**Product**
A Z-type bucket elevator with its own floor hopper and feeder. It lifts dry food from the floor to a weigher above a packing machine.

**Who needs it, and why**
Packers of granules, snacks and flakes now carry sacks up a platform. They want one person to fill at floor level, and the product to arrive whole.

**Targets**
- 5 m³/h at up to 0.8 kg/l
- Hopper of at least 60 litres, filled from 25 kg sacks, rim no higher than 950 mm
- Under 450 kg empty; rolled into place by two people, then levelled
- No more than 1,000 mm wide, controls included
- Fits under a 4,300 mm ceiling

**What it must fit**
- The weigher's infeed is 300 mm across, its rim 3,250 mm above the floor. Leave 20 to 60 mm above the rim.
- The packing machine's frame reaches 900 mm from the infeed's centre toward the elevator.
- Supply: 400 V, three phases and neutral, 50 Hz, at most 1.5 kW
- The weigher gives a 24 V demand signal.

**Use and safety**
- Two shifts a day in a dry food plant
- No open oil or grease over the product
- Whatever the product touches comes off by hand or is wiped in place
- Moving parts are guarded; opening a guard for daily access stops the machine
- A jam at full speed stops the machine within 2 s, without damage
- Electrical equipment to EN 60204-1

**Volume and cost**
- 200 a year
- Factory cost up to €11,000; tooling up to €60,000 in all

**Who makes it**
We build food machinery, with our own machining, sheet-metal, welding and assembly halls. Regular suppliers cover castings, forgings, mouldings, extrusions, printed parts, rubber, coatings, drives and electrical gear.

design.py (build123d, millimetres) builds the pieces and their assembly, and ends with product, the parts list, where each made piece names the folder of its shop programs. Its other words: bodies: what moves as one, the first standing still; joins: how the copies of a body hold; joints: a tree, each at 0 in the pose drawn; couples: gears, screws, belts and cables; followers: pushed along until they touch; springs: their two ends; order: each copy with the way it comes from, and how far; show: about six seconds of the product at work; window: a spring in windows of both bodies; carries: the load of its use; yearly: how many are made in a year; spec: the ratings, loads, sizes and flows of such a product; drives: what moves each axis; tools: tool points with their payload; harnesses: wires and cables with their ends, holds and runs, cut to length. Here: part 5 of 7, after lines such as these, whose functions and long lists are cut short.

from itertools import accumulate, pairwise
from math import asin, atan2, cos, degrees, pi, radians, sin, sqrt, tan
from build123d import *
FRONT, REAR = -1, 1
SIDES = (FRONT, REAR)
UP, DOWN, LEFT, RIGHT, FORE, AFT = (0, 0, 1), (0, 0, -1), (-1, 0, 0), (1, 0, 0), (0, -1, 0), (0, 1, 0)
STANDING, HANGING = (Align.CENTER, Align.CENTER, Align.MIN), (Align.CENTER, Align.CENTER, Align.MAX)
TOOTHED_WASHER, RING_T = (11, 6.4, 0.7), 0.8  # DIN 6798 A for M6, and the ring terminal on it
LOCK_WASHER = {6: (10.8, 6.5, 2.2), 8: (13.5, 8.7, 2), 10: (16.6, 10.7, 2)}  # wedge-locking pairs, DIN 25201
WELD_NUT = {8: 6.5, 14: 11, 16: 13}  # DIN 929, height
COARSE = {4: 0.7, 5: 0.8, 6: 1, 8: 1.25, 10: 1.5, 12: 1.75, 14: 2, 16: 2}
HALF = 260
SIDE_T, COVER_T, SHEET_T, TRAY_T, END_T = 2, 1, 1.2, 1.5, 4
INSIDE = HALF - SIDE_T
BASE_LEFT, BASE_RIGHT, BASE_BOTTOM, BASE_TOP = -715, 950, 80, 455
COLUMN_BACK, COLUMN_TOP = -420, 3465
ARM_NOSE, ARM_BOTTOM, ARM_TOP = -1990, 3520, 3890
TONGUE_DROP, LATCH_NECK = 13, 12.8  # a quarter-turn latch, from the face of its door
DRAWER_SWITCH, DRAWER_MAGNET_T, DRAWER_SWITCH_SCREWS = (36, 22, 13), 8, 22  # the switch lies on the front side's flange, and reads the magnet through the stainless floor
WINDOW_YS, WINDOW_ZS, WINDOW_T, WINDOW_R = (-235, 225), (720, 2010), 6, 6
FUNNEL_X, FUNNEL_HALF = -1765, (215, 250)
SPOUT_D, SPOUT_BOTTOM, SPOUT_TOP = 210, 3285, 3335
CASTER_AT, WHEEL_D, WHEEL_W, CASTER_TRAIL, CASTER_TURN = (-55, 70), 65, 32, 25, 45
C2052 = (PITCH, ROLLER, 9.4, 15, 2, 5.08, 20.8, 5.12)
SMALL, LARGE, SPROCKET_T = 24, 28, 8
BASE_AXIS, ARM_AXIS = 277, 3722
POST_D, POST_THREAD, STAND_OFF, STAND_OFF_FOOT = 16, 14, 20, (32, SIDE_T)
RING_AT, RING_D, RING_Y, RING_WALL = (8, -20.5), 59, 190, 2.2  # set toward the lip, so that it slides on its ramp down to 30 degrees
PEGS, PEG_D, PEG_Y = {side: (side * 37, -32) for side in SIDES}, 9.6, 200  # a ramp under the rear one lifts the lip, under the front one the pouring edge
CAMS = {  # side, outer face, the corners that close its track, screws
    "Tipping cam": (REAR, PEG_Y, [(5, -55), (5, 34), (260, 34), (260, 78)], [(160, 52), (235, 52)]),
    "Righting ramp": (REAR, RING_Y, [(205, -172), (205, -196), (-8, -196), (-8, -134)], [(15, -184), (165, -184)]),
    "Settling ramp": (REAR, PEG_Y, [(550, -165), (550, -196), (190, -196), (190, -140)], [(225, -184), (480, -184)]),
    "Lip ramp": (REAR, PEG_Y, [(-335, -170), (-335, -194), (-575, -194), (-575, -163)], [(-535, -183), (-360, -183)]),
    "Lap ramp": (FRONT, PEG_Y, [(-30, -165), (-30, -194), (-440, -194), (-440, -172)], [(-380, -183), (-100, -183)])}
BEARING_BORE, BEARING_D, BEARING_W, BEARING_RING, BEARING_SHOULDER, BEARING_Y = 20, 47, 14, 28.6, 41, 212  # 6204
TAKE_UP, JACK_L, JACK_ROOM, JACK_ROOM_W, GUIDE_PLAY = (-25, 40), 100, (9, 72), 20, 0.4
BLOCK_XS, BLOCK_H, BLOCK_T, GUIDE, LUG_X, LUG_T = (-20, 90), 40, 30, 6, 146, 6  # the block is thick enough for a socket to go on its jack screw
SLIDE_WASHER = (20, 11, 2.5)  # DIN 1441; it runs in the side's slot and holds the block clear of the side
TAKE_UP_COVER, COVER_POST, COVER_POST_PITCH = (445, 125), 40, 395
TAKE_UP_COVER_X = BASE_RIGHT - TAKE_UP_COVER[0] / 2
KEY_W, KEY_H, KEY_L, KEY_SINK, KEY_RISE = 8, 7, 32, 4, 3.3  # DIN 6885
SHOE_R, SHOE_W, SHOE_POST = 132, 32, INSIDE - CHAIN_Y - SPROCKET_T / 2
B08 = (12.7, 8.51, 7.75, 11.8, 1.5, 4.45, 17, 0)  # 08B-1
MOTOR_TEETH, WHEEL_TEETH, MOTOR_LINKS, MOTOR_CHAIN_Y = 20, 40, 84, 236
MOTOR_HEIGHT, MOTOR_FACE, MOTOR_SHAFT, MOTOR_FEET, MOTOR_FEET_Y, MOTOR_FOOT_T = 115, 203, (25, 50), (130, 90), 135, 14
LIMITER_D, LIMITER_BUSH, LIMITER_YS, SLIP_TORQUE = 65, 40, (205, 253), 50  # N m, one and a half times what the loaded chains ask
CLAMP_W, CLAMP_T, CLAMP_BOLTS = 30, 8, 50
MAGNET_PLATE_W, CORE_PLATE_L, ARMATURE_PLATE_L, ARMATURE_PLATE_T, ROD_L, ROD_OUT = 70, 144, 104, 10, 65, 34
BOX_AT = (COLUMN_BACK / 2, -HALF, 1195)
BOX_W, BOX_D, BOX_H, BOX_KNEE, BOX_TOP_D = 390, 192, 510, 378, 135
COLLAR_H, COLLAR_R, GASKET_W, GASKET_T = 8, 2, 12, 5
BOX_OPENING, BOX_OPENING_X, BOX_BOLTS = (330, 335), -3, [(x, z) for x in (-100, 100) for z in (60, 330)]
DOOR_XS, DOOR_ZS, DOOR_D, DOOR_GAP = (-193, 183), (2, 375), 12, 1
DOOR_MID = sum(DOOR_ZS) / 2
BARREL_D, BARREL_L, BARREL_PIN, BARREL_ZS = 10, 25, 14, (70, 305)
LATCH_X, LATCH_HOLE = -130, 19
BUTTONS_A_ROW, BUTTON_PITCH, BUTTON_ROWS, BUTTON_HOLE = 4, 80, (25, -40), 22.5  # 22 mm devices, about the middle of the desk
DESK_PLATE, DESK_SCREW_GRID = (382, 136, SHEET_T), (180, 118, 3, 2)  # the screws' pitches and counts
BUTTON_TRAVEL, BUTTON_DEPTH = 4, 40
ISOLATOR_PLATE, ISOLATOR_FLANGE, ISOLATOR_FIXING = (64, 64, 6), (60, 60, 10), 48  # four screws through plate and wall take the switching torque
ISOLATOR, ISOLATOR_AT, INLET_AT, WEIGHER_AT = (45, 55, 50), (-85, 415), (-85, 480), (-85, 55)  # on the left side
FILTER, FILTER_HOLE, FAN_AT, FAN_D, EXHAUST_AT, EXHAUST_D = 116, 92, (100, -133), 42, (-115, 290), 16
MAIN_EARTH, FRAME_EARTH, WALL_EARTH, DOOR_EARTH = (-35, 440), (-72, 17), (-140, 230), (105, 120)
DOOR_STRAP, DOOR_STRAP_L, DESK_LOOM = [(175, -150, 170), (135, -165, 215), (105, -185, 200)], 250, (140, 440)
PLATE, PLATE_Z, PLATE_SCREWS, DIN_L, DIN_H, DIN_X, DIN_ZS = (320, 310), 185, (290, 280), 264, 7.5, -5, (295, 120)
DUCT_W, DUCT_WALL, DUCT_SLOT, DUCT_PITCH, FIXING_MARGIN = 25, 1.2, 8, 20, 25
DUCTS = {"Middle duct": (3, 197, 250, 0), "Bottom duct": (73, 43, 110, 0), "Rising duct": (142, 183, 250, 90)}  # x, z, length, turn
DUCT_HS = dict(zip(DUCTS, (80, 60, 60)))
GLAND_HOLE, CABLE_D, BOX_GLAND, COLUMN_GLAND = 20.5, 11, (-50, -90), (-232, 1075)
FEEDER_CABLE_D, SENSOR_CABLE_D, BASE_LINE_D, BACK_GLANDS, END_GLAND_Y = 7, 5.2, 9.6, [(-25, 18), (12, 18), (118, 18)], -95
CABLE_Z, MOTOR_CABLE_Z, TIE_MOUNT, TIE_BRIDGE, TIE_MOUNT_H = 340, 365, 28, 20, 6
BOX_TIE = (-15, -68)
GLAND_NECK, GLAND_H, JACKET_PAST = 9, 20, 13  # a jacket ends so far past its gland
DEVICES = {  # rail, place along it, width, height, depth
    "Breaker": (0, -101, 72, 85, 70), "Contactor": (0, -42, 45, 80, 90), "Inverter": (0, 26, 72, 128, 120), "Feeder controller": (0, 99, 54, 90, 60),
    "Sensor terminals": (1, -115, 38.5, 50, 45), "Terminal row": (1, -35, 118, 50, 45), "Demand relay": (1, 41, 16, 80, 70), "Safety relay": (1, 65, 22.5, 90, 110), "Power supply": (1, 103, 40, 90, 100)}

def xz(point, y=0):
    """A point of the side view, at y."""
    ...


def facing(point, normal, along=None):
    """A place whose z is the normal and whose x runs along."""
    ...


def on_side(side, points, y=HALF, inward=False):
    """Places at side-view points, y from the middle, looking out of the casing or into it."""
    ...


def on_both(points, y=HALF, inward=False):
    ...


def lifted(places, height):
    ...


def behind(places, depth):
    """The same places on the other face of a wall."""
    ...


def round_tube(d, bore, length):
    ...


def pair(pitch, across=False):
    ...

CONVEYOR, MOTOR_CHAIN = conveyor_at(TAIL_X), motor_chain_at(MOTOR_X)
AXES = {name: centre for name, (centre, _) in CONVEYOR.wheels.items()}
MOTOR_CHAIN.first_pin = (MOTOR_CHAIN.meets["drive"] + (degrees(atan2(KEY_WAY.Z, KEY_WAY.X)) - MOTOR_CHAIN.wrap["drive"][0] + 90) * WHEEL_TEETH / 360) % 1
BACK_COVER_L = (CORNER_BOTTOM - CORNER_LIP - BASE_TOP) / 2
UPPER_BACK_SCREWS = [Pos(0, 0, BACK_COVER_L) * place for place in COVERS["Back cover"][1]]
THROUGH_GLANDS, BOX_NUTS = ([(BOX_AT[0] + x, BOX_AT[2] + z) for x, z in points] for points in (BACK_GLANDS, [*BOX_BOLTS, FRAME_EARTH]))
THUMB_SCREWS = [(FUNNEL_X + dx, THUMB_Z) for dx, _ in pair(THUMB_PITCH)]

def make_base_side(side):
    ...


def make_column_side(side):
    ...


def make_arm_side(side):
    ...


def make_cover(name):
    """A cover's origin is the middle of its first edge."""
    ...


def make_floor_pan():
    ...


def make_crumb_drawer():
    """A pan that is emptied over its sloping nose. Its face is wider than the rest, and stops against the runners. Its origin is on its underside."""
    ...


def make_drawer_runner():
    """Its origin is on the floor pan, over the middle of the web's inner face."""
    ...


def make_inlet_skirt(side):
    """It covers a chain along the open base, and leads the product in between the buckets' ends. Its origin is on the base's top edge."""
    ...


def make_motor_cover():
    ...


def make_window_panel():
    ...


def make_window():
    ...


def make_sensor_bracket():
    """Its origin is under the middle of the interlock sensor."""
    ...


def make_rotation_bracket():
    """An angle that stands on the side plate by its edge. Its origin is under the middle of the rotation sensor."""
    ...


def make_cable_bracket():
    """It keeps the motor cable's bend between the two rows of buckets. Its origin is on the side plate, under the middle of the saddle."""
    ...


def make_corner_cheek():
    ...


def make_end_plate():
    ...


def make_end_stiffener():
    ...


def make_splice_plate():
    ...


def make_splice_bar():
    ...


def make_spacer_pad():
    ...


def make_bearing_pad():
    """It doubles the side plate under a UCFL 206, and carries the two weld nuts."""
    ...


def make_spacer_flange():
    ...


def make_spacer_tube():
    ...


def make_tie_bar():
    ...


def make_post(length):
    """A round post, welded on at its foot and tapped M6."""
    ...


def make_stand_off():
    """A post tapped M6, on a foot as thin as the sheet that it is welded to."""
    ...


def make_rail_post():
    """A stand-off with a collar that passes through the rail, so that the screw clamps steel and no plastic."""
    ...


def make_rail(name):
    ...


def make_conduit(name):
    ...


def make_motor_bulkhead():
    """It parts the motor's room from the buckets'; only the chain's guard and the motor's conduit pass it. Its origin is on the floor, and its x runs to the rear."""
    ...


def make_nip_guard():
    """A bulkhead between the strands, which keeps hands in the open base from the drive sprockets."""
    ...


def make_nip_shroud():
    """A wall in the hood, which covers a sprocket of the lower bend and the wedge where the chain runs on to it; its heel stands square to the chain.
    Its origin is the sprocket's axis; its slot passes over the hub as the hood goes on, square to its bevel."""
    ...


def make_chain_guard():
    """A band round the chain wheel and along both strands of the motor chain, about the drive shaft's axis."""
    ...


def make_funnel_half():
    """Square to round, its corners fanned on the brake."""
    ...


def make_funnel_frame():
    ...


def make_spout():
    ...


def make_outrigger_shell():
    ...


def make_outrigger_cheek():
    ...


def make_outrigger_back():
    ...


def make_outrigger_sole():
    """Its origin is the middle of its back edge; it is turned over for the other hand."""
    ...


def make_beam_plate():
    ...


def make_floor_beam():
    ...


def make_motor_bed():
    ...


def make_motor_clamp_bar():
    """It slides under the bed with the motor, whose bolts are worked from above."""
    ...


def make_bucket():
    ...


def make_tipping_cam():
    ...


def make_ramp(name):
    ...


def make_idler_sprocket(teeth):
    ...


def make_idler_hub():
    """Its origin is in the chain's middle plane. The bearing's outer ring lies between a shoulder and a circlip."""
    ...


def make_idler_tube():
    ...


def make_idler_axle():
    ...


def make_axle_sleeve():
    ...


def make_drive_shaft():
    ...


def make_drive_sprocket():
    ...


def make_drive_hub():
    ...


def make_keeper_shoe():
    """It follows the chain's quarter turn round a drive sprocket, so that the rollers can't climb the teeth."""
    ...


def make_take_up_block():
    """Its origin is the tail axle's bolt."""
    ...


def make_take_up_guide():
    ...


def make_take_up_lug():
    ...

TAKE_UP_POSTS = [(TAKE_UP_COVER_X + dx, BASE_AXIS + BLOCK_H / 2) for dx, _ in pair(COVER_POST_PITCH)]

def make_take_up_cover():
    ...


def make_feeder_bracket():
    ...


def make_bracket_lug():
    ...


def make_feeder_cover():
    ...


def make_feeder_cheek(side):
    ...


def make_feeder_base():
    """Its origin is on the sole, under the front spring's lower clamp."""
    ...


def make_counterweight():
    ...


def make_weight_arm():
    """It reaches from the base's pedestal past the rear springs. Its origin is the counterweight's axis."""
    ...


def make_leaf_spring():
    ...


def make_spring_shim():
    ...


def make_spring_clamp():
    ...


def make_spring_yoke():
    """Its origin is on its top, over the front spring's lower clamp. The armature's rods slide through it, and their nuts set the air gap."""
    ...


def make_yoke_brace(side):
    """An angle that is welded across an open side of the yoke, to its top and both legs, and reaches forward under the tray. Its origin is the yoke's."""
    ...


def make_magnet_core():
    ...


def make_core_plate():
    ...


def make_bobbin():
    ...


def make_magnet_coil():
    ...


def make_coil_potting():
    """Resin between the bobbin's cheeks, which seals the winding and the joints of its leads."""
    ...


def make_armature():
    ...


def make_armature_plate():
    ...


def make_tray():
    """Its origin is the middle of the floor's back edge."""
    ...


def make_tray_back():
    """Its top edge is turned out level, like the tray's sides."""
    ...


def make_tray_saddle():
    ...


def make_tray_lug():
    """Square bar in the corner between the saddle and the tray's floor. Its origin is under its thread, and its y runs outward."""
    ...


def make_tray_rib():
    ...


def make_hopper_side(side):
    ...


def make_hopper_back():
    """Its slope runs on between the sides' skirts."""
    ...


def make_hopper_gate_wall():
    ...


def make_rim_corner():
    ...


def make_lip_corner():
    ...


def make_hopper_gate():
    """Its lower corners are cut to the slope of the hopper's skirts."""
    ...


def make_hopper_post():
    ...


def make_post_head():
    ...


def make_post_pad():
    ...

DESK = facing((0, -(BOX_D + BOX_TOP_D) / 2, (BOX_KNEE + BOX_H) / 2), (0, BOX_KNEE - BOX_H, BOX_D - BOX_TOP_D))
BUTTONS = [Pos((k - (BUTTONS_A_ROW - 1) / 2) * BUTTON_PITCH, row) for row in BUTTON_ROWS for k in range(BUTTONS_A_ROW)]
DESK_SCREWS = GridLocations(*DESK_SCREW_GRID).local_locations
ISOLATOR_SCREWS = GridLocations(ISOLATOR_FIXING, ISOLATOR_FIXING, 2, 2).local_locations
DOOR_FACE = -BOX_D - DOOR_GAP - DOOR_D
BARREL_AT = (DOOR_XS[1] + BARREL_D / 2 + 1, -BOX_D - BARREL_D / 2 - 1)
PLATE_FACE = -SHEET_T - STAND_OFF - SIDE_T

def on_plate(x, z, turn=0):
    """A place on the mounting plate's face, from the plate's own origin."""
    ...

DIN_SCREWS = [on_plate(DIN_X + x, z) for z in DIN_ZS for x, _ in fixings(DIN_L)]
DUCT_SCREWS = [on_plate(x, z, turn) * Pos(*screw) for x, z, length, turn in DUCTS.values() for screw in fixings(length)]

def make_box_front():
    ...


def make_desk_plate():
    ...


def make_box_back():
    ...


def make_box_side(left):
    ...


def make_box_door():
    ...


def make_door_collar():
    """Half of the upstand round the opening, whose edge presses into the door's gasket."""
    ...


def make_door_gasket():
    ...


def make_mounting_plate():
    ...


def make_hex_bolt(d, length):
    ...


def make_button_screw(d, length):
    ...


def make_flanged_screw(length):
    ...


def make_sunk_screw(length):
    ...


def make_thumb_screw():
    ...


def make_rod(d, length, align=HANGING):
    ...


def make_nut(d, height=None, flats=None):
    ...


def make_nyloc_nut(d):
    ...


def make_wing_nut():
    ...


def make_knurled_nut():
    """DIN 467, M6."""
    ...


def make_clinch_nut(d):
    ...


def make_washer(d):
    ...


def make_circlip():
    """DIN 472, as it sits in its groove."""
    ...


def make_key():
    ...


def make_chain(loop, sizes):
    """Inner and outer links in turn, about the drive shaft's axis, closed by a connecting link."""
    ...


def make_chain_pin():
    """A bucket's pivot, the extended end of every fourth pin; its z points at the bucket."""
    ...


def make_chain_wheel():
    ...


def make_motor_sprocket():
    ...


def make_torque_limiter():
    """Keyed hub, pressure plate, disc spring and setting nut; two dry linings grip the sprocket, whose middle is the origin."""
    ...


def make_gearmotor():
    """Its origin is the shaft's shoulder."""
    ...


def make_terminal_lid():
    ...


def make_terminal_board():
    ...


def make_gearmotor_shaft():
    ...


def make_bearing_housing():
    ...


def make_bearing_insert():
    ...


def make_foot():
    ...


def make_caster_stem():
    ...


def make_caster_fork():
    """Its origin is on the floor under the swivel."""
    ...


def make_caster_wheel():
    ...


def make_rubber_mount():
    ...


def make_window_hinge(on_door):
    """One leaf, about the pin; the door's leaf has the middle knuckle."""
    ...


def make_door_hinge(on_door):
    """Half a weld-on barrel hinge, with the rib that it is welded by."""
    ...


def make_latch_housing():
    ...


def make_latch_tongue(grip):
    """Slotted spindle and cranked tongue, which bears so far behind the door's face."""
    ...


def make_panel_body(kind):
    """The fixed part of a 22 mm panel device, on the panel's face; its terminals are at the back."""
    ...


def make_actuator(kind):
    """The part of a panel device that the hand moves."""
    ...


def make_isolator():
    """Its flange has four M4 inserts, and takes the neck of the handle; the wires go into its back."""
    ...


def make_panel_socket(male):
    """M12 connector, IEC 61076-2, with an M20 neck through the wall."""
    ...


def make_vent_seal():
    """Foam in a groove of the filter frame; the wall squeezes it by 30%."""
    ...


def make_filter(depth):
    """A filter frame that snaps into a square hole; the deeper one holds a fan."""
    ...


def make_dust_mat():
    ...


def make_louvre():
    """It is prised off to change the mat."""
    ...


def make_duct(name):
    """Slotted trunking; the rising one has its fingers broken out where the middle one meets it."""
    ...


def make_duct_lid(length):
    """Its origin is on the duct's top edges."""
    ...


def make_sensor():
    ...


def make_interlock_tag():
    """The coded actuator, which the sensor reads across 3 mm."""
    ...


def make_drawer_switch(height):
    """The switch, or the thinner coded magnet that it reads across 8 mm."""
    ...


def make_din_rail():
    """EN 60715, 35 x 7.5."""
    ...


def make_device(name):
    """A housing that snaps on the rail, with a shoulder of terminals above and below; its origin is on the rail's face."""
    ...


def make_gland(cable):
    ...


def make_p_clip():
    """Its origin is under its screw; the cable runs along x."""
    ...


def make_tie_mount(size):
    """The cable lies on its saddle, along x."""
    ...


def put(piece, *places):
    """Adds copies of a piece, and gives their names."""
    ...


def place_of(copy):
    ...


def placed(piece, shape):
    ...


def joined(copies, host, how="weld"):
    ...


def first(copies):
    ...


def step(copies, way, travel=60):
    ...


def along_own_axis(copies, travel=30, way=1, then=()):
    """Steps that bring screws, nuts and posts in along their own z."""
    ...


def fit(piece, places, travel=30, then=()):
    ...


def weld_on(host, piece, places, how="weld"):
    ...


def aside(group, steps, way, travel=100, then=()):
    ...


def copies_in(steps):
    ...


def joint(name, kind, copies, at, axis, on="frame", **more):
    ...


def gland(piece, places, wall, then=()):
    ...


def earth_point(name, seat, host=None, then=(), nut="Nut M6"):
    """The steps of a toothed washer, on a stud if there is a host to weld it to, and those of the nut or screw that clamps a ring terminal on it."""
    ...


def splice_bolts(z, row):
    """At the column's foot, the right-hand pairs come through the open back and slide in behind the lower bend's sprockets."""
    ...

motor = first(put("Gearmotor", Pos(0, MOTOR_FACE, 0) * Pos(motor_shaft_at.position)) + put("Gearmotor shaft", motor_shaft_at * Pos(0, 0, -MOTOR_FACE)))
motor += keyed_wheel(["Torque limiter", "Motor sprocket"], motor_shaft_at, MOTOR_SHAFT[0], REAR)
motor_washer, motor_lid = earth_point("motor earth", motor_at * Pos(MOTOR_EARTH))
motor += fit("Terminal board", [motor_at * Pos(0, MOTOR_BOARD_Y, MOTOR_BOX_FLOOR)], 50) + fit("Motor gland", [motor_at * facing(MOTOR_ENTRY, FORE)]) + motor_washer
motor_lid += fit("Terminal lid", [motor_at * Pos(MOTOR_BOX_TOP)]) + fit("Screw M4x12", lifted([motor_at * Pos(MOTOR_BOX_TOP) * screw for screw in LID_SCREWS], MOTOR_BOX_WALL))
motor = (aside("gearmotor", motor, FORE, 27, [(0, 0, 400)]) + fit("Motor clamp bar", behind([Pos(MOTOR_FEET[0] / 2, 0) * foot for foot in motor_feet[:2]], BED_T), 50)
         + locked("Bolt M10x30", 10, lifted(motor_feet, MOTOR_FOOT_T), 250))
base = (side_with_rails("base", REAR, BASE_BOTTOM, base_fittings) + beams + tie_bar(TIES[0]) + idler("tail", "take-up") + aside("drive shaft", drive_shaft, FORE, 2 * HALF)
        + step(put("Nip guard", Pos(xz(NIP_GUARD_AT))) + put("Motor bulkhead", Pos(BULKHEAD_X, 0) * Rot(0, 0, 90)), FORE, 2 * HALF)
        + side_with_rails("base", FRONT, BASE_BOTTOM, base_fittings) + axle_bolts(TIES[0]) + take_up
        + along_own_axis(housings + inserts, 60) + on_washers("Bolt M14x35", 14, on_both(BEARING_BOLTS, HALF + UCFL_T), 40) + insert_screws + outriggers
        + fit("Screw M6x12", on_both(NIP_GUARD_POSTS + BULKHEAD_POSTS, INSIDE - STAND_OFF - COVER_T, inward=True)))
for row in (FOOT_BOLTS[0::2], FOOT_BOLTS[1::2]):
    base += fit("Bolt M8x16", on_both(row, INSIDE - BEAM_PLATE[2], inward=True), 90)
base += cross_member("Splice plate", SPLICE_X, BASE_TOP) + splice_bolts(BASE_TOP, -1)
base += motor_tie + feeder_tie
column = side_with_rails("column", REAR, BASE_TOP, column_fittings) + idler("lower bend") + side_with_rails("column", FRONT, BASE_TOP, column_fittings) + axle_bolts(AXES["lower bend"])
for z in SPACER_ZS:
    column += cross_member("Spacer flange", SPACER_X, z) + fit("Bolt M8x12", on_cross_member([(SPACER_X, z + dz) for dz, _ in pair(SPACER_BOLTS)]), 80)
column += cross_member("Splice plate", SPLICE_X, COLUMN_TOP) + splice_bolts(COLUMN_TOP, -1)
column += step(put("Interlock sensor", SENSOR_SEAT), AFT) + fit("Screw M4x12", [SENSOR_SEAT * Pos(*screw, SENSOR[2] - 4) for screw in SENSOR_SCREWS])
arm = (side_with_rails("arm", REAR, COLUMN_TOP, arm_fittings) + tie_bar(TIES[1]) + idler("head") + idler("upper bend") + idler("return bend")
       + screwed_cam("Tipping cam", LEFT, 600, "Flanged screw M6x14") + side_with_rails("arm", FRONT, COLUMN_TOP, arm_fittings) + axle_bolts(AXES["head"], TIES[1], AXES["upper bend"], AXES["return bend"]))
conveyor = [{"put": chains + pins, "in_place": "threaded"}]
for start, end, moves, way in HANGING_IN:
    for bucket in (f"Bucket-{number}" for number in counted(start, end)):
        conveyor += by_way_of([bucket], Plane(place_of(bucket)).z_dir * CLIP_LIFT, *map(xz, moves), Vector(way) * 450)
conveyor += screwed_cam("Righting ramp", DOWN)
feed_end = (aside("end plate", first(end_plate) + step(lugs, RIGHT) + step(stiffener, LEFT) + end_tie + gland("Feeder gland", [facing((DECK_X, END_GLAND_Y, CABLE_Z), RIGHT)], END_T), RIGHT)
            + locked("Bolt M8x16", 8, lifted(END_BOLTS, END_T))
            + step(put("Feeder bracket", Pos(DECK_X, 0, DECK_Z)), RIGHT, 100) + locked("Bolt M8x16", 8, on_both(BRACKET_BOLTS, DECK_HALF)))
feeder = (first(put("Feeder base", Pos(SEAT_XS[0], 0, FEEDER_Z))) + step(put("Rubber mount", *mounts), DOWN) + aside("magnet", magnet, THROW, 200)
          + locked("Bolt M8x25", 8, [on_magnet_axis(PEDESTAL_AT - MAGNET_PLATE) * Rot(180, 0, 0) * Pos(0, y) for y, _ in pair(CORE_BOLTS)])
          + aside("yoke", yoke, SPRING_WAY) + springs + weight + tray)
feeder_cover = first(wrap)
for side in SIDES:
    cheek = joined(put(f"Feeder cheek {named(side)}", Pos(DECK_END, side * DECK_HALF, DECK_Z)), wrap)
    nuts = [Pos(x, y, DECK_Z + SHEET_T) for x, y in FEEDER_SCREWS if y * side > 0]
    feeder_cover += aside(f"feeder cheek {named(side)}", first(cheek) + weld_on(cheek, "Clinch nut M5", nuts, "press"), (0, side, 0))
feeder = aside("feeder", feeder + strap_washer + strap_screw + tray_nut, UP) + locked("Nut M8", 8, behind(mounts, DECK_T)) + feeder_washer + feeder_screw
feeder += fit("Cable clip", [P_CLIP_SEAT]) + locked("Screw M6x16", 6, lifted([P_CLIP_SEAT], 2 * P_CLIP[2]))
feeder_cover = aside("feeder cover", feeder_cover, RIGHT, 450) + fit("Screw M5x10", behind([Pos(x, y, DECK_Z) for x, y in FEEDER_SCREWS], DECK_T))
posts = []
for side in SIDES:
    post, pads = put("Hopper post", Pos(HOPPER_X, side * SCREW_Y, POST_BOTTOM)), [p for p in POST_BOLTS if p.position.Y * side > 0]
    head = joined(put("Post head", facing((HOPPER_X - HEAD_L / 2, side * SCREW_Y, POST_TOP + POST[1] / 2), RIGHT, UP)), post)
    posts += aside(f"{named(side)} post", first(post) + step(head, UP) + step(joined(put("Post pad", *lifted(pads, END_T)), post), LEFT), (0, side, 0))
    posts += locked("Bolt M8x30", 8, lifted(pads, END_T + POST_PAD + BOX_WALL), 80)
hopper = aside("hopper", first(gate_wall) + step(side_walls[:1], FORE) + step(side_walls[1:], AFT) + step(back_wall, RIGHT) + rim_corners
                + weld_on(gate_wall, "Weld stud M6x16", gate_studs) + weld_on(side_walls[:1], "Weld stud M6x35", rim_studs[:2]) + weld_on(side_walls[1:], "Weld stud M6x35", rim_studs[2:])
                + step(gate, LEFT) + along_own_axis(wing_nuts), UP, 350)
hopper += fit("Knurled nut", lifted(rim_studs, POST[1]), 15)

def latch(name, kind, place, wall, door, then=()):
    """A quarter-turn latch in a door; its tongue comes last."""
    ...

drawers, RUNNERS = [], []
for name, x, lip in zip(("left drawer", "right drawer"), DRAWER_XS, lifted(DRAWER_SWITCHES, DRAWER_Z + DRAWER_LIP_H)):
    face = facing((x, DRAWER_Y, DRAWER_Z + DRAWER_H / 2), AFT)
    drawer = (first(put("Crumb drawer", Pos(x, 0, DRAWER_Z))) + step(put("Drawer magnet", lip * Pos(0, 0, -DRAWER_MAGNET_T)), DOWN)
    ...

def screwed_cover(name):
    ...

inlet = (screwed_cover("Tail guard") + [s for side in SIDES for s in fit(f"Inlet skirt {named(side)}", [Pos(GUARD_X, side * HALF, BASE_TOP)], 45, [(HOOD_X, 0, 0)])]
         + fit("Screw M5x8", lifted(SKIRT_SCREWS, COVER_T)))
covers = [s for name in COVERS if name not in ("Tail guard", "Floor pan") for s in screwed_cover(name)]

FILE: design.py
covers += step(put("Back cover", Pos(COLUMN_BACK, 0, BASE_TOP + BACK_COVER_L)), LEFT) + fit("Screw M5x8", lifted(UPPER_BACK_SCREWS, COVER_T))
covers += [s for side in SIDES for s in step(put("Take-up cover", Pos(TAKE_UP_COVER_X, side * (HALF + COVER_POST + COVER_T), BASE_AXIS) * Rot(0, 0, 0 if side == FRONT else 180)), (0, side, 0))]
covers += fit("Screw M6x12", on_both(TAKE_UP_POSTS, HALF + COVER_POST + COVER_T))

funnel_frame, spout = put("Funnel frame", Pos(FUNNEL_X, 0, ARM_BOTTOM)), put("Spout", Pos(FUNNEL_X, 0, SPOUT_BOTTOM))
halves = joined(joined(put("Funnel half", *[Pos(FUNNEL_X, 0, SPOUT_TOP) * Rot(0, 0, a) for a in (0, 180)]), funnel_frame), spout)
covers += (aside("funnel", first(halves[:1]) + step(joined(halves[1:], halves), FORE) + step(funnel_frame, UP) + step(spout, DOWN), DOWN)
           + fit("Thumb screw", on_both(THUMB_SCREWS, HALF + SIDE_T)))

# ---- Control box
BOX = Pos(*BOX_AT)
PRESS = [0, BUTTON_TRAVEL]
DESK_DEVICES = {  # fixed part, moving part, its range in mm or degrees
    "lamp": ("Power lamp", None, None), "stop": ("Stop button body", "Stop button", PRESS), "start": ("Start button body", "Start button", PRESS),
    "feed rate": ("Potentiometer", "Feed knob", [-135, 135]), "emergency stop": ("Emergency stop body", "Emergency stop", PRESS),
    **{f"{use} selector": ("Selector body", "Selector", [0, 90]) for use in ("hand", "elevator", "feeder")}}
DESK_BODIES = {}


def on_box_side(point, side=-1, inside=False):
    return BOX * facing((side * (BOX_W / 2 - SHEET_T * inside), *point), (-side if inside else side, 0, 0))


def vent(piece, place, wall):
    frame = joined(put(piece, place), wall, "snap")
    return aside(piece.lower(), first(frame) + along_own_axis(joined(put("Vent seal", place), frame, "glue"), FAN_D + 5, -1)
                 + fit("Dust mat", [place]) + weld_on(frame, "Louvre", [place], "snap"), Plane(place).z_dir)


def panel_device(name, place, fixed, moving, travel):
    unit = DESK_BODIES[name] = put(fixed, place)
    if moving:
        unit = put(moving, place) + unit
        joint(name, "slide" if travel is PRESS else "hinge", unit[:1], place.position, -Plane(place).z_dir, range=travel, holds_by=unit)
    return along_own_axis(unit, BUTTON_DEPTH + 5)


box_back, box_front = put("Box back", BOX), put("Box front", BOX)
box_sides = joined(joined(put("Box side left", BOX * Pos((SHEET_T - BOX_W) / 2, 0)) + put("Box side right", BOX * Pos((BOX_W - SHEET_T) / 2, 0)), box_back), box_front)
plate_at = BOX * facing((BOX_OPENING_X, PLATE_FACE + SIDE_T, PLATE_Z), FORE)
plate_screws = [plate_at * Pos(x, y) for x, _ in pair(PLATE_SCREWS[0]) for y, _ in pair(PLATE_SCREWS[1])]
barrels = [BOX * Pos(*BARREL_AT, z) for z in BARREL_ZS]
THROUGH_THE_DOOR = [(0, 0, -200), (0, -BOX_D, 0)]
main_stud, main_nut = earth_point("main earth", on_box_side(MAIN_EARTH, inside=True), box_sides[:1], [(30, 0, 0), *THROUGH_THE_DOOR])
wall_stud, wall_nut = earth_point("wall earth", on_box_side(WALL_EARTH, 1, inside=True), box_sides[1:], [(-30, 0, 0), THROUGH_THE_DOOR[1]])
frame_washer, frame_screw = earth_point("frame earth", BOX * facing(xz(FRAME_EARTH, -SHEET_T), FORE))
DESK_FACE = BOX * DESK * Pos(0, 0, DESK_PLATE[2])
desk_screws, desk_wall = [DESK_FACE * screw for screw in DESK_SCREWS], DESK_PLATE[2] + SHEET_T
box = (first(box_back) + weld_on(box_back, "Stand-off", lifted(plate_screws, -STAND_OFF))
       + aside("box front", first(joined(box_front, box_back)) + weld_on(box_front, "Clinch nut M4", behind(desk_screws, desk_wall), "press"), FORE, 200)
       + aside("left wall", first(box_sides[:1]) + main_stud, LEFT) + aside("right wall", first(box_sides[1:]) + wall_stud, RIGHT))
for way in (LEFT, RIGHT):
    box += weld_on(box_front, "Door collar", [BOX * facing((BOX_OPENING_X, -BOX_D - COLLAR_H / 2, DOOR_MID), FORE, way)])
box += step(joined(put("Door hinge pin half", *barrels), box_front), FORE)
DESK_TIES = joined(put("Tie mount", *[BOX * facing((DESK_LOOM[0] - k * BUTTON_PITCH, -SHEET_T, DESK_LOOM[1]), FORE) for k in range(BUTTONS_A_ROW)]), box_back, "glue")
box += (along_own_axis(DESK_TIES, then=THROUGH_THE_DOOR) + gland("Weigher socket", [on_box_side(WEIGHER_AT)], SHEET_T)
        + fit("Mains inlet", [on_box_side(INLET_AT)]) + fit("Gland nut", behind([on_box_side(INLET_AT)], SHEET_T), 80, THROUGH_THE_DOOR))
box += (panel_device("isolator", on_box_side(ISOLATOR_AT), "Isolator plate", "Isolator handle", [0, 90])
        + fit("Isolator", behind([on_box_side(ISOLATOR_AT)], SHEET_T), 80, THROUGH_THE_DOOR)
        + fit("Screw M4x16", lifted([on_box_side(ISOLATOR_AT) * screw for screw in ISOLATOR_SCREWS], ISOLATOR_PLATE[2])))
box += fit("Desk plate", [BOX * DESK]) + fit("Screw M4x8", desk_screws)
for (name, device), place in zip(DESK_DEVICES.items(), BUTTONS):
    box += panel_device(name, DESK_FACE * place, *device) + fit("Ring nut", behind([DESK_FACE * place], desk_wall), BUTTON_DEPTH + 15, THROUGH_THE_DOOR)
box_gland = gland("Cable gland", [BOX * facing((*BOX_GLAND, 0), DOWN)], SHEET_T)
box_tie = weld_on(box_back, "Tie mount", [BOX * facing((*BOX_TIE, SHEET_T), UP)], "glue")
box += box_tie + box_gland + main_nut

din_rails = put("DIN rail", *[plate_at * on_plate(DIN_X, z) for z in DIN_ZS])
gear_plate, duct_lids = put("Mounting plate", plate_at), []
gear = first(gear_plate) + weld_on(gear_plate, "Clinch nut M5", behind([plate_at * screw for screw in DIN_SCREWS + DUCT_SCREWS], SIDE_T), "press") + along_own_axis(din_rails)
for name, (x, z, length, turn) in DUCTS.items():
    duct = put(name, plate_at * on_plate(x, z, turn))
    gear += along_own_axis(duct)
    duct_lids += weld_on(duct, f"Duct lid {length}", lifted([place_of(duct[0])], DUCT_HS[name]), "snap")
gear += fit("Screw M5x8", [plate_at * screw for screw in lifted(DIN_SCREWS, 1) + lifted(DUCT_SCREWS, DUCT_WALL)], max(DUCT_HS.values()) + 10)
for name, (row, x, *_) in DEVICES.items():
    gear += weld_on(din_rails[row:], name, lifted([plate_at * on_plate(x, DIN_ZS[row])], DIN_H), "snap")
gear = aside("switchgear", gear, DOWN, 6, [(0, -250, 0)]) + fit("Screw M6x12", lifted(plate_screws, SIDE_T))
fan = vent("Filter fan", BOX * facing((*FAN_AT, 0), DOWN), box_back)

door_leaf = put("Box door", BOX * Pos(0, DOOR_FACE, 0))
door_stud, door_nut = earth_point("door earth", BOX * facing(xz(DOOR_EARTH, DOOR_FACE + SHEET_T), AFT), door_leaf)
door = (first(door_leaf) + step(joined(put("Door hinge socket half", *barrels), door_leaf), RIGHT) + door_stud + door_nut
        + weld_on(door_leaf, "Door gasket", [BOX * facing((BOX_OPENING_X, DOOR_FACE + SHEET_T, DOOR_MID), AFT)], "glue"))
joint("box door", "hinge", copies_in(door), barrels[0].position, UP, range=[0, 180], after={"door latch": 90}, lifts_off=True)
*door_latch, door_tongue = latch("door latch", "Door", BOX * facing((LATCH_X, DOOR_FACE, DOOR_MID), FORE), SHEET_T, "box door", [(0, 40, 0), (0, 0, EXHAUST_AT[1] - DOOR_MID), (-150, 0, 0)])
back_glands = [s for piece, place in zip(("Feeder gland", "Sensor gland", "Triple gland"), on_side(FRONT, THROUGH_GLANDS, HALF + SHEET_T))
               for s in gland(piece, [place], SHEET_T + SIDE_T, [(0, 0, 100), (0, -BOX_D, 0)])]
controls = (aside("control box", box, FORE) + fit("Bolt M6x10", [BOX * place for place in on_side(FRONT, BOX_BOLTS, SHEET_T)]) + frame_washer + back_glands
            + gear + duct_lids + fan + wall_nut + frame_screw + aside("box door", door + door_latch, UP, BARREL_PIN + 1, [(0, -100, 0)])
            + [door_tongue] + vent("Exhaust filter", on_box_side(EXHAUST_AT), box_sides))

ORDER = (aside("base", base, UP) + motor + [{"put": put("Motor chain", Pos(xz(AXES["drive"], MOTOR_CHAIN_Y))), "in_place": "threaded"}] + screwed_cover("Floor pan") + drawers
         + aside("column", column, UP) + splice_bolts(BASE_TOP, 1) + aside("arm", arm, UP, 200) + splice_bolts(COLUMN_TOP, 1)
         + controls + motor_lid + conveyor + feed_end + inlet + feeder + posts + covers + feeder_cover + hopper)


if __name__ == "__main__":
    assembly = Compound(children=[
        *placed("Base side front", make_base_side(FRONT)),  # Base side front
        *placed("Base side rear", make_base_side(REAR)),  # Base side rear
        *placed("Column side front", make_column_side(FRONT)),  # Column side front
        *placed("Column side rear", make_column_side(REAR)),  # Column side rear
        *placed("Arm side front", make_arm_side(FRONT)),  # Arm side front
        *placed("Arm side rear", make_arm_side(REAR)),  # Arm side rear
        *placed("Floor pan", make_floor_pan()),  # Floor pan
        *placed("Crumb drawer", make_crumb_drawer()),  # Crumb drawer
        *placed("Drawer runner", make_drawer_runner()),  # Drawer runner
        *placed("Back cover", make_cover("Back cover")),  # Back cover
        *placed("Corner housing", make_cover("Corner housing")),  # Corner housing
        *placed("Arm floor", make_cover("Arm floor")),  # Arm floor
        *placed("Nose cover", make_cover("Nose cover")),  # Nose cover
        *placed("Roof", make_cover("Roof")),  # Roof
        *placed("Upper cover", make_cover("Upper cover")),  # Upper cover
        *placed("Hood", make_cover("Hood")),  # Hood
        *placed("Tail guard", make_cover("Tail guard")),  # Tail guard
        *placed("Inlet skirt front", make_inlet_skirt(FRONT)),  # Inlet skirt front
        *placed("Inlet skirt rear", make_inlet_skirt(REAR)),  # Inlet skirt rear
        *placed("Motor cover", make_motor_cover()),  # Motor cover
        *placed("Window panel", make_window_panel()),  # Window panel
        *placed("Corner cheek", make_corner_cheek()),  # Corner cheek
        *placed("End plate", make_end_plate()),  # End plate
        *placed("End stiffener", make_end_stiffener()),  # End stiffener
        *placed("Splice plate", make_splice_plate()),  # Splice plate
        *placed("Splice bar", make_splice_bar()),  # Splice bar
        *placed("Spacer pad", make_spacer_pad()),  # Spacer pad
        *placed("Spacer flange", make_spacer_flange()),  # Spacer flange
        *placed("Spacer tube", make_spacer_tube()),  # Spacer tube
        *placed("Tie bar", make_tie_bar()),  # Tie bar
        *placed("Bearing pad", make_bearing_pad()),  # Bearing pad
        *placed("Nip guard", make_nip_guard()),  # Nip guard
        *placed("Nip shroud", make_nip_shroud()),  # Nip shroud
        *placed("Motor bulkhead", make_motor_bulkhead()),  # Motor bulkhead
        *placed("Chain guard", make_chain_guard()),  # Chain guard
        *placed("Stand-off", make_stand_off()),  # Stand-off
        *placed("Rail post", make_rail_post()),  # Rail post
        *placed("Cover post", make_post(COVER_POST)),  # Cover post
        *placed("Cam post", make_post(INSIDE - PEG_Y)),  # Cam post
        *placed("Ramp post", make_post(INSIDE - RING_Y)),  # Ramp post
        *placed("Shoe post", make_post(SHOE_POST)),  # Shoe post
        *placed("Funnel half", make_funnel_half()),  # Funnel half
        *placed("Funnel frame", make_funnel_frame()),  # Funnel frame
        *placed("Spout", make_spout()),  # Spout
        *placed("Outrigger shell", make_outrigger_shell()),  # Outrigger shell
        *placed("Outrigger cheek", make_outrigger_cheek()),  # Outrigger cheek
        *placed("Outrigger back", make_outrigger_back()),  # Outrigger back
        *placed("Outrigger sole", make_outrigger_sole()),  # Outrigger sole
        *placed("Beam plate", make_beam_plate()),  # Beam plate
        *placed("Floor beam", make_floor_beam()),  # Floor beam
        *placed("Motor bed", make_motor_bed()),  # Motor bed
        *placed("Motor clamp bar", make_motor_clamp_bar()),  # Motor clamp bar
        *placed("Idler hub", make_idler_hub()),  # Idler hub
        *placed("Idler tube", make_idler_tube()),  # Idler tube
        *placed("Idler axle", make_idler_axle()),  # Idler axle
        *placed("Axle sleeve", make_axle_sleeve()),  # Axle sleeve
        *placed("Drive shaft", make_drive_shaft()),  # Drive shaft
        *placed("Drive sprocket", make_drive_sprocket()),  # Drive sprocket
        *placed("Drive hub", make_drive_hub()),  # Drive hub
        *placed("Take-up block", make_take_up_block()),  # Take-up block
        *placed("Take-up guide", make_take_up_guide()),  # Take-up guide
        *placed("Take-up lug", make_take_up_lug()),  # Take-up lug
        *placed("Take-up cover", make_take_up_cover()),  # Take-up cover
        *placed("Feeder bracket", make_feeder_bracket()),  # Feeder bracket
        *placed("Bracket lug", make_bracket_lug()),  # Bracket lug
        *placed("Feeder cover", make_feeder_cover()),  # Feeder cover
        *placed("Feeder cheek front", make_feeder_cheek(FRONT)),  # Feeder cheek front
        *placed("Feeder cheek rear", make_feeder_cheek(REAR)),  # Feeder cheek rear
        *placed("Spring shim", make_spring_shim()),  # Spring shim
        *placed("Spring clamp", make_spring_clamp()),  # Spring clamp
        *placed("Spring yoke", make_spring_yoke()),  # Spring yoke
        *placed("Yoke brace front", make_yoke_brace(FRONT)),  # Yoke brace front
        *placed("Yoke brace rear", make_yoke_brace(REAR)),  # Yoke brace rear
        *placed("Tray", make_tray()),  # Tray
        *placed("Tray back", make_tray_back()),  # Tray back
        *placed("Tray saddle", make_tray_saddle()),  # Tray saddle
        *placed("Tray lug", make_tray_lug()),  # Tray lug
        *placed("Tray rib", make_tray_rib()),  # Tray rib
        *placed("Hopper side front", make_hopper_side(FRONT)),  # Hopper side front
        *placed("Hopper side rear", make_hopper_side(REAR)),  # Hopper side rear
        *placed("Hopper back", make_hopper_back()),  # Hopper back
        *placed("Hopper gate wall", make_hopper_gate_wall()),  # Hopper gate wall
        *placed("Rim corner", make_rim_corner()),  # Rim corner
        *placed("Lip corner", make_lip_corner()),  # Lip corner
        *placed("Hopper gate", make_hopper_gate()),  # Hopper gate
        *placed("Hopper post", make_hopper_post()),  # Hopper post
        *placed("Post head", make_post_head()),  # Post head
        *placed("Post pad", make_post_pad()),  # Post pad
        *placed("Box front", make_box_front()),  # Box front
        *placed("Desk plate", make_desk_plate()),  # Desk plate
        *placed("Box back", make_box_back()),  # Box back
        *placed("Box side left", make_box_side(True)),  # Box side left
        *placed("Box side right", make_box_side(False)),  # Box side right
        *placed("Box door", make_box_door()),  # Box door
        *placed("Mounting plate", make_mounting_plate()),  # Mounting plate
        *placed("Window", make_window()),  # Window
        *placed("Bucket", make_bucket()),  # Bucket
        *placed("Long rail", make_rail("Long rail")),  # Long rail
        *placed("Short rail", make_rail("Short rail")),  # Short rail
        *placed("Tipping cam", make_tipping_cam()),  # Tipping cam
        *placed("Righting ramp", make_ramp("Righting ramp")),  # Righting ramp
        *placed("Settling ramp", make_ramp("Settling ramp")),  # Settling ramp
        *placed("Lip ramp", make_ramp("Lip ramp")),  # Lip ramp
        *placed("Lap ramp", make_ramp("Lap ramp")),  # Lap ramp
        *placed("Keeper shoe", make_keeper_shoe()),  # Keeper shoe
        *placed("Idler sprocket 24", make_idler_sprocket(SMALL)),  # Idler sprocket 24
        *placed("Idler sprocket 28", make_idler_sprocket(LARGE)),  # Idler sprocket 28
        *placed("Feeder base", make_feeder_base()),  # Feeder base
        *placed("Counterweight", make_counterweight()),  # Counterweight
        *placed("Weight arm", make_weight_arm()),  # Weight arm
        *placed("Leaf spring", make_leaf_spring()),  # Leaf spring
        *placed("Magnet core", make_magnet_core()),  # Magnet core
        *placed("Core plate", make_core_plate()),  # Core plate
        *placed("Bobbin", make_bobbin()),  # Bobbin
        *placed("Magnet coil", make_magnet_coil()),  # Magnet coil
        *placed("Coil potting", make_coil_potting()),  # Coil potting
        *placed("Armature", make_armature()),  # Armature
        *placed("Armature plate", make_armature_plate()),  # Armature plate
        *placed("Door gasket", make_door_gasket()),  # Door gasket
        *placed("Door collar", make_door_collar()),  # Door collar
        *placed("Sensor bracket", make_sensor_bracket()),  # Sensor bracket
        *placed("Rotation bracket", make_rotation_bracket()),  # Rotation bracket
        *placed("Cable bracket", make_cable_bracket()),  # Cable bracket
        *placed("Motor down conduit", make_conduit("Motor down conduit")),  # Motor down conduit
        *placed("Motor cross conduit", make_conduit("Motor cross conduit")),  # Motor cross conduit
        *placed("Feeder down conduit", make_conduit("Feeder down conduit")),  # Feeder down conduit
        *placed("Feeder cross conduit", make_conduit("Feeder cross conduit")),  # Feeder cross conduit
        *placed("Sensor conduit", make_conduit("Sensor conduit")),  # Sensor conduit
        *placed("Conveyor chain", make_chain(CONVEYOR, C2052)),  # Conveyor chain
        *placed("Chain pin", make_chain_pin()),  # Chain pin
        *placed("Motor chain", make_chain(MOTOR_CHAIN, B08)),  # Motor chain
        *placed("Chain wheel", make_chain_wheel()),  # Chain wheel
        *placed("Motor sprocket", make_motor_sprocket()),  # Motor sprocket
        *placed("Torque limiter", make_torque_limiter()),  # Torque limiter
        *placed("Gearmotor", make_gearmotor()),  # Gearmotor
        *placed("Gearmotor shaft", make_gearmotor_shaft()),  # Gearmotor shaft
        *placed("Terminal board", make_terminal_board()),  # Terminal board
        *placed("Terminal lid", make_terminal_lid()),  # Terminal lid
        *placed("Key", make_key()),  # Key
        *placed("Flange bearing housing", make_bearing_housing()),  # Flange bearing housing
        *placed("Flange bearing insert", make_bearing_insert()),  # Flange bearing insert
        *placed("Bearing inner ring", round_tube(BEARING_RING, BEARING_BORE, BEARING_W)),  # Bearing inner ring
        *placed("Bearing outer ring", round_tube(BEARING_D, BEARING_RING + 0.1, BEARING_W)),  # Bearing outer ring
        *placed("Circlip", make_circlip()),  # Circlip
        *placed("Levelling foot", make_foot()),  # Levelling foot
        *placed("Caster stem", make_caster_stem()),  # Caster stem
        *placed("Caster fork", make_caster_fork()),  # Caster fork
        *placed("Caster wheel", make_caster_wheel()),  # Caster wheel
        *placed("Rubber mount", make_rubber_mount()),  # Rubber mount

        *placed("Window hinge frame leaf", make_window_hinge(False)),  # Window hinge frame leaf
        *placed("Window hinge door leaf", make_window_hinge(True)),  # Window hinge door leaf
        *placed("Door hinge pin half", make_door_hinge(False)),  # Door hinge pin half
        *placed("Door hinge socket half", make_door_hinge(True)),  # Door hinge socket half
        *placed("Latch housing", make_latch_housing()),  # Latch housing
        *placed("Latch nut", make_nut(LATCH_HOLE, 4, 24)),  # Latch nut
        *placed("Window latch tongue", make_latch_tongue(WINDOW_T + COVER_T)),  # Window latch tongue
        *placed("Door latch tongue", make_latch_tongue(DOOR_D + DOOR_GAP + SHEET_T)),  # Door latch tongue
        *placed("Drawer latch tongue", make_latch_tongue(TONGUE_DROP)),  # Drawer latch tongue
        *placed("Power lamp", make_panel_body("lamp")),  # Power lamp
        *placed("Stop button body", make_panel_body("bezel")),  # Stop button body
        *placed("Start button body", make_panel_body("bezel")),  # Start button body
        *placed("Emergency stop body", make_panel_body("bezel")),  # Emergency stop body
        *placed("Selector body", make_panel_body("bezel")),  # Selector body
        *placed("Potentiometer", make_panel_body("knob")),  # Potentiometer
        *placed("Isolator plate", make_panel_body("isolator")),  # Isolator plate
        *placed("Stop button", make_actuator("button")),  # Stop button
        *placed("Start button", make_actuator("button")),  # Start button
        *placed("Feed knob", make_actuator("knob")),  # Feed knob
        *placed("Emergency stop", make_actuator("mushroom")),  # Emergency stop
        *placed("Selector", make_actuator("selector")),  # Selector
        *placed("Isolator handle", make_actuator("isolator")),  # Isolator handle
        *placed("Ring nut", make_nut(22, 6, 27)),  # Ring nut
        *placed("Isolator", make_isolator()),  # Isolator
        *placed("Mains inlet", make_panel_socket(True)),  # Mains inlet
        *placed("Weigher socket", make_panel_socket(False)),  # Weigher socket
        *placed("Filter fan", make_filter(FAN_D)),  # Filter fan
        *placed("Exhaust filter", make_filter(EXHAUST_D)),  # Exhaust filter
        *placed("Vent seal", make_vent_seal()),  # Vent seal
        *placed("Dust mat", make_dust_mat()),  # Dust mat
        *placed("Louvre", make_louvre()),  # Louvre
        *placed("Middle duct", make_duct("Middle duct")),  # Middle duct
        *placed("Bottom duct", make_duct("Bottom duct")),  # Bottom duct
        *placed("Rising duct", make_duct("Rising duct")),  # Rising duct
        *placed("Duct lid 250", make_duct_lid(250)),  # Duct lid 250
        *placed("Duct lid 110", make_duct_lid(110)),  # Duct lid 110
        *placed("Interlock sensor", make_sensor()),  # Interlock sensor
        *placed("Interlock tag", make_interlock_tag()),  # Interlock tag
        *placed("Rotation sensor", make_sensor()),  # Rotation sensor
        *placed("Drawer switch", make_drawer_switch(DRAWER_SWITCH[2])),  # Drawer switch
        *placed("Drawer magnet", make_drawer_switch(DRAWER_MAGNET_T)),  # Drawer magnet
        *placed("DIN rail", make_din_rail()),  # DIN rail
        *placed("Breaker", make_device("Breaker")),  # Breaker
        *placed("Contactor", make_device("Contactor")),  # Contactor
        *placed("Inverter", make_device("Inverter")),  # Inverter
        *placed("Feeder controller", make_device("Feeder controller")),  # Feeder controller
        *placed("Terminal row", make_device("Terminal row")),  # Terminal row
        *placed("Sensor terminals", make_device("Sensor terminals")),  # Sensor terminals
        *placed("Demand relay", make_device("Demand relay")),  # Demand relay
        *placed("Safety relay", make_device("Safety relay")),  # Safety relay
        *placed("Power supply", make_device("Power supply")),  # Power supply
        *placed("Cable gland", make_gland(CABLE_D)),  # Cable gland
        *placed("Motor gland", make_gland(CABLE_D)),  # Motor gland
        *placed("Feeder gland", make_gland(FEEDER_CABLE_D)),  # Feeder gland
        *placed("Sensor gland", make_gland(SENSOR_CABLE_D)),  # Sensor gland
        *placed("Triple gland", make_gland(CABLE_D)),  # Triple gland
        *placed("Tie mount", make_tie_mount(TIE_MOUNT)),  # Tie mount
        *placed("Tie bridge", make_tie_mount(TIE_BRIDGE)),  # Tie bridge
        *placed("Cable clip", make_p_clip()),  # Cable clip
        *placed("Gland nut", make_nut(20, 4, 24)),  # Gland nut
        *placed("Earth stud", make_rod(6, 16, STANDING)),  # Earth stud
        *placed("Toothed washer", round_tube(*TOOTHED_WASHER)),  # Toothed washer
        *placed("Screw M4x8", make_button_screw(4, 8)),  # Screw M4x8
        *placed("Screw M4x12", make_button_screw(4, 12)),  # Screw M4x12
        *placed("Screw M4x16", make_button_screw(4, 16)),  # Screw M4x16
        *placed("Screw M5x8", make_button_screw(5, 8)),  # Screw M5x8
        *placed("Screw M5x10", make_button_screw(5, 10)),  # Screw M5x10
        *placed("Screw M5x20", make_button_screw(5, 20)),  # Screw M5x20
        *placed("Screw M6x12", make_button_screw(6, 12)),  # Screw M6x12
        *placed("Screw M6x16", make_button_screw(6, 16)),  # Screw M6x16
        *placed("Flanged screw M6x14", make_flanged_screw(14)),  # Flanged screw M6x14
        *placed("Flanged screw M6x16", make_flanged_screw(16)),  # Flanged screw M6x16
        *placed("Sunk screw M6x16", make_sunk_screw(16)),  # Sunk screw M6x16
        *placed("Bolt M6x10", make_hex_bolt(6, 10)),  # Bolt M6x10
        *placed("Bolt M8x12", make_hex_bolt(8, 12)),  # Bolt M8x12
        *placed("Bolt M8x16", make_hex_bolt(8, 16)),  # Bolt M8x16
        *placed("Bolt M8x20", make_hex_bolt(8, 20)),  # Bolt M8x20
        *placed("Bolt M8x25", make_hex_bolt(8, 25)),  # Bolt M8x25
        *placed("Bolt M8x30", make_hex_bolt(8, 30)),  # Bolt M8x30
        *placed("Bolt M8x40", make_hex_bolt(8, 40)),  # Bolt M8x40
        *placed("Bolt M10x20", make_hex_bolt(10, 20)),  # Bolt M10x20
        *placed("Bolt M10x30", make_hex_bolt(10, 30)),  # Bolt M10x30
        *placed("Bolt M10x50", make_hex_bolt(10, 50)),  # Bolt M10x50
        *placed("Bolt M14x35", make_hex_bolt(14, 35)),  # Bolt M14x35
        *placed("Jack screw", make_hex_bolt(10, JACK_L)),  # Jack screw
        *placed("Thumb screw", make_thumb_screw()),  # Thumb screw
        *placed("Set screw M6x6", make_rod(6, 6)),  # Set screw M6x6
        *placed("Set screw M6x10", make_rod(6, 10)),  # Set screw M6x10
        *placed("Armature rod", make_rod(8, ROD_L)),  # Armature rod
        *placed("Weld stud M6x16", make_rod(6, 16, STANDING)),  # Weld stud M6x16
        *placed("Weld stud M6x35", make_rod(6, 35, STANDING)),  # Weld stud M6x35
        *placed("Nut M5", make_nut(5)),  # Nut M5
        *placed("Nut M6", make_nut(6)),  # Nut M6
        *placed("Nut M8", make_nut(8)),  # Nut M8
        *placed("Nut M10", make_nut(10)),  # Nut M10
        *placed("Nyloc nut M6", make_nyloc_nut(6)),  # Nyloc nut M6
        *placed("Locknut M10", make_nut(10, 5)),  # Locknut M10
        *placed("Locknut M16", make_nut(16, 8)),  # Locknut M16
        *placed("Weld nut M8", make_nut(8, WELD_NUT[8])),  # Weld nut M8
        *placed("Weld nut M14", make_nut(14, WELD_NUT[14])),  # Weld nut M14
        *placed("Weld nut M16", make_nut(16, WELD_NUT[16])),  # Weld nut M16
        *placed("Clinch nut M4", make_clinch_nut(4)),  # Clinch nut M4
        *placed("Clinch nut M5", make_clinch_nut(5)),  # Clinch nut M5
        *placed("Clinch nut M6", make_clinch_nut(6)),  # Clinch nut M6
        *placed("Wing nut", make_wing_nut()),  # Wing nut
        *placed("Knurled nut", make_knurled_nut()),  # Knurled nut
        *placed("Washer M10", make_washer(10)),  # Washer M10
        *placed("Washer M14", make_washer(14)),  # Washer M14
        *placed("Lock washer M6", round_tube(*LOCK_WASHER[6])),  # Lock washer M6
        *placed("Lock washer M8", round_tube(*LOCK_WASHER[8])),  # Lock washer M8
        *placed("Lock washer M10", round_tube(*LOCK_WASHER[10])),  # Lock washer M10
        *placed("Slide washer", round_tube(*SLIDE_WASHER)),  # Slide washer
    ])


# ======== Product

STAINLESS, HARD_STAINLESS, BRUSHED = "stainless steel 304", "stainless steel 17-4PH", "stainless steel"


def made(piece, material=STAINLESS, finish=BRUSHED, **more):
    return {piece: {"folder": piece.lower().replace(" ", "_").replace("-", "_"), "material": material, "finish": finish, **more}}


def bought(name, grams=None, finish=BRUSHED, material=STAINLESS, threads=()):
    return {"bought": name, "material": material, "finish": finish} | ({"grams": grams} if grams else {}) | ({"threads": list(threads)} if threads else {})


def thread(male, d, start, end, pitch=None):
    start, end = ([0, 0, p] if isinstance(p, (int, float)) else list(p) for p in (start, end))
    return {"male": male, "d": d, "pitch": pitch or COARSE[d], "from": start, "to": end}


def set_screw_thread(outside, bore, z):
    return [thread(False, 6, (outside / 2, 0, z), (bore / 2 + KEY_RISE, 0, z))]


def inserts(points, start, end):
    return [thread(False, 4, (x, y, start), (x, y, end)) for x, y, *_ in points]


def panel_unit(name, fixed, finish, moving=None, colour=None):
    return {fixed: bought(name, 30, finish, "PC", [thread(True, 22, -1, -16, 1)])} | ({moving: bought(name, 8, colour, "PC")} if moving else {})


M20_NECK = [thread(True, 20, 0, -GLAND_NECK, 1.5)]
CHAIN = "conveyor chain C2052, stainless with acetal rollers, 384 pitches, every fourth pin extended"
GEARMOTOR = "helical geared motor 400 V 750 W, 30:1, on feet, with spring-set brake"
CASTER, FLANGE_UNIT = f"heavy-duty swivel caster {WHEEL_D} x {WHEEL_W} with M16 stem, nylon wheel, 250 kg", "flange bearing unit UCFL 206"
LIMITER = f"friction torque limiter {LIMITER_D}, nickel-plated, bore {MOTOR_SHAFT[0]} with keyway, set to {SLIP_TORQUE} N m, with sprocket 08B-1 of {MOTOR_TEETH} teeth"
ISOLATOR_HANDLE = f"padlockable rotary handle 64 x 64 with detent, four holes on {ISOLATOR_FIXING} x {ISOLATOR_FIXING}"
IDLER_BEARING = "stainless ball bearing 6204-2RS C3, sealed, with food-grade grease"
WINDOW_HINGE, DOOR_HINGE, LATCH = "offset butt hinge 50, glass-filled nylon", "weld-on lift-off barrel hinge 10 x 50", "quarter-turn latch M19, slotted"
STANDARDS = {"Screw": "ISO7380", "Sunk screw": "ISO10642", "Set screw": "ISO4026", "Bolt": "ISO4017", "Nut": "ISO4032", "Locknut": "ISO4035", "Nyloc nut": "ISO7040",
             "Washer": "ISO7089"}
PIECES = {
    **made("Window", "PC", "clear"),
    **made("Bucket", "PP", "white plastic"),
    **made("Long rail", "UHMW-PE", "white plastic"), **made("Short rail", "UHMW-PE", "white plastic"),
    **{name: made(name, "PA6 cast", "white plastic")[name] for name in (*CAMS, "Keeper shoe")},
    **made(f"Idler sprocket {SMALL}", "PA6 cast", "grey plastic"), **made(f"Idler sprocket {LARGE}", "PA6 cast", "grey plastic"),
    **made("Take-up block", threads=[thread(False, 10, (BLOCK_XS[1], 0, BLOCK_T / 2), (JACK_ROOM[1], 0, BLOCK_T / 2))]),
    **made("Feeder base", "cast iron", "grey paint"), **made("Counterweight", "mild steel S235", "grey paint"), **made("Weight arm", "mild steel S235", "grey paint"),
    **made("Leaf spring", "G10 laminate", "#b9c27a plastic"),
    **made("Magnet core", "electrical steel M400-50A", "black paint"), **made("Armature", "electrical steel M400-50A", "black paint"),
    **made("Core plate", "mild steel S235", "black paint"),
    **made("Armature plate", "mild steel S235", "black paint", threads=[thread(False, 8, (0, y, 0), (0, y, ARMATURE_PLATE_T)) for y, _ in pair(CLAMP_BOLTS)]),
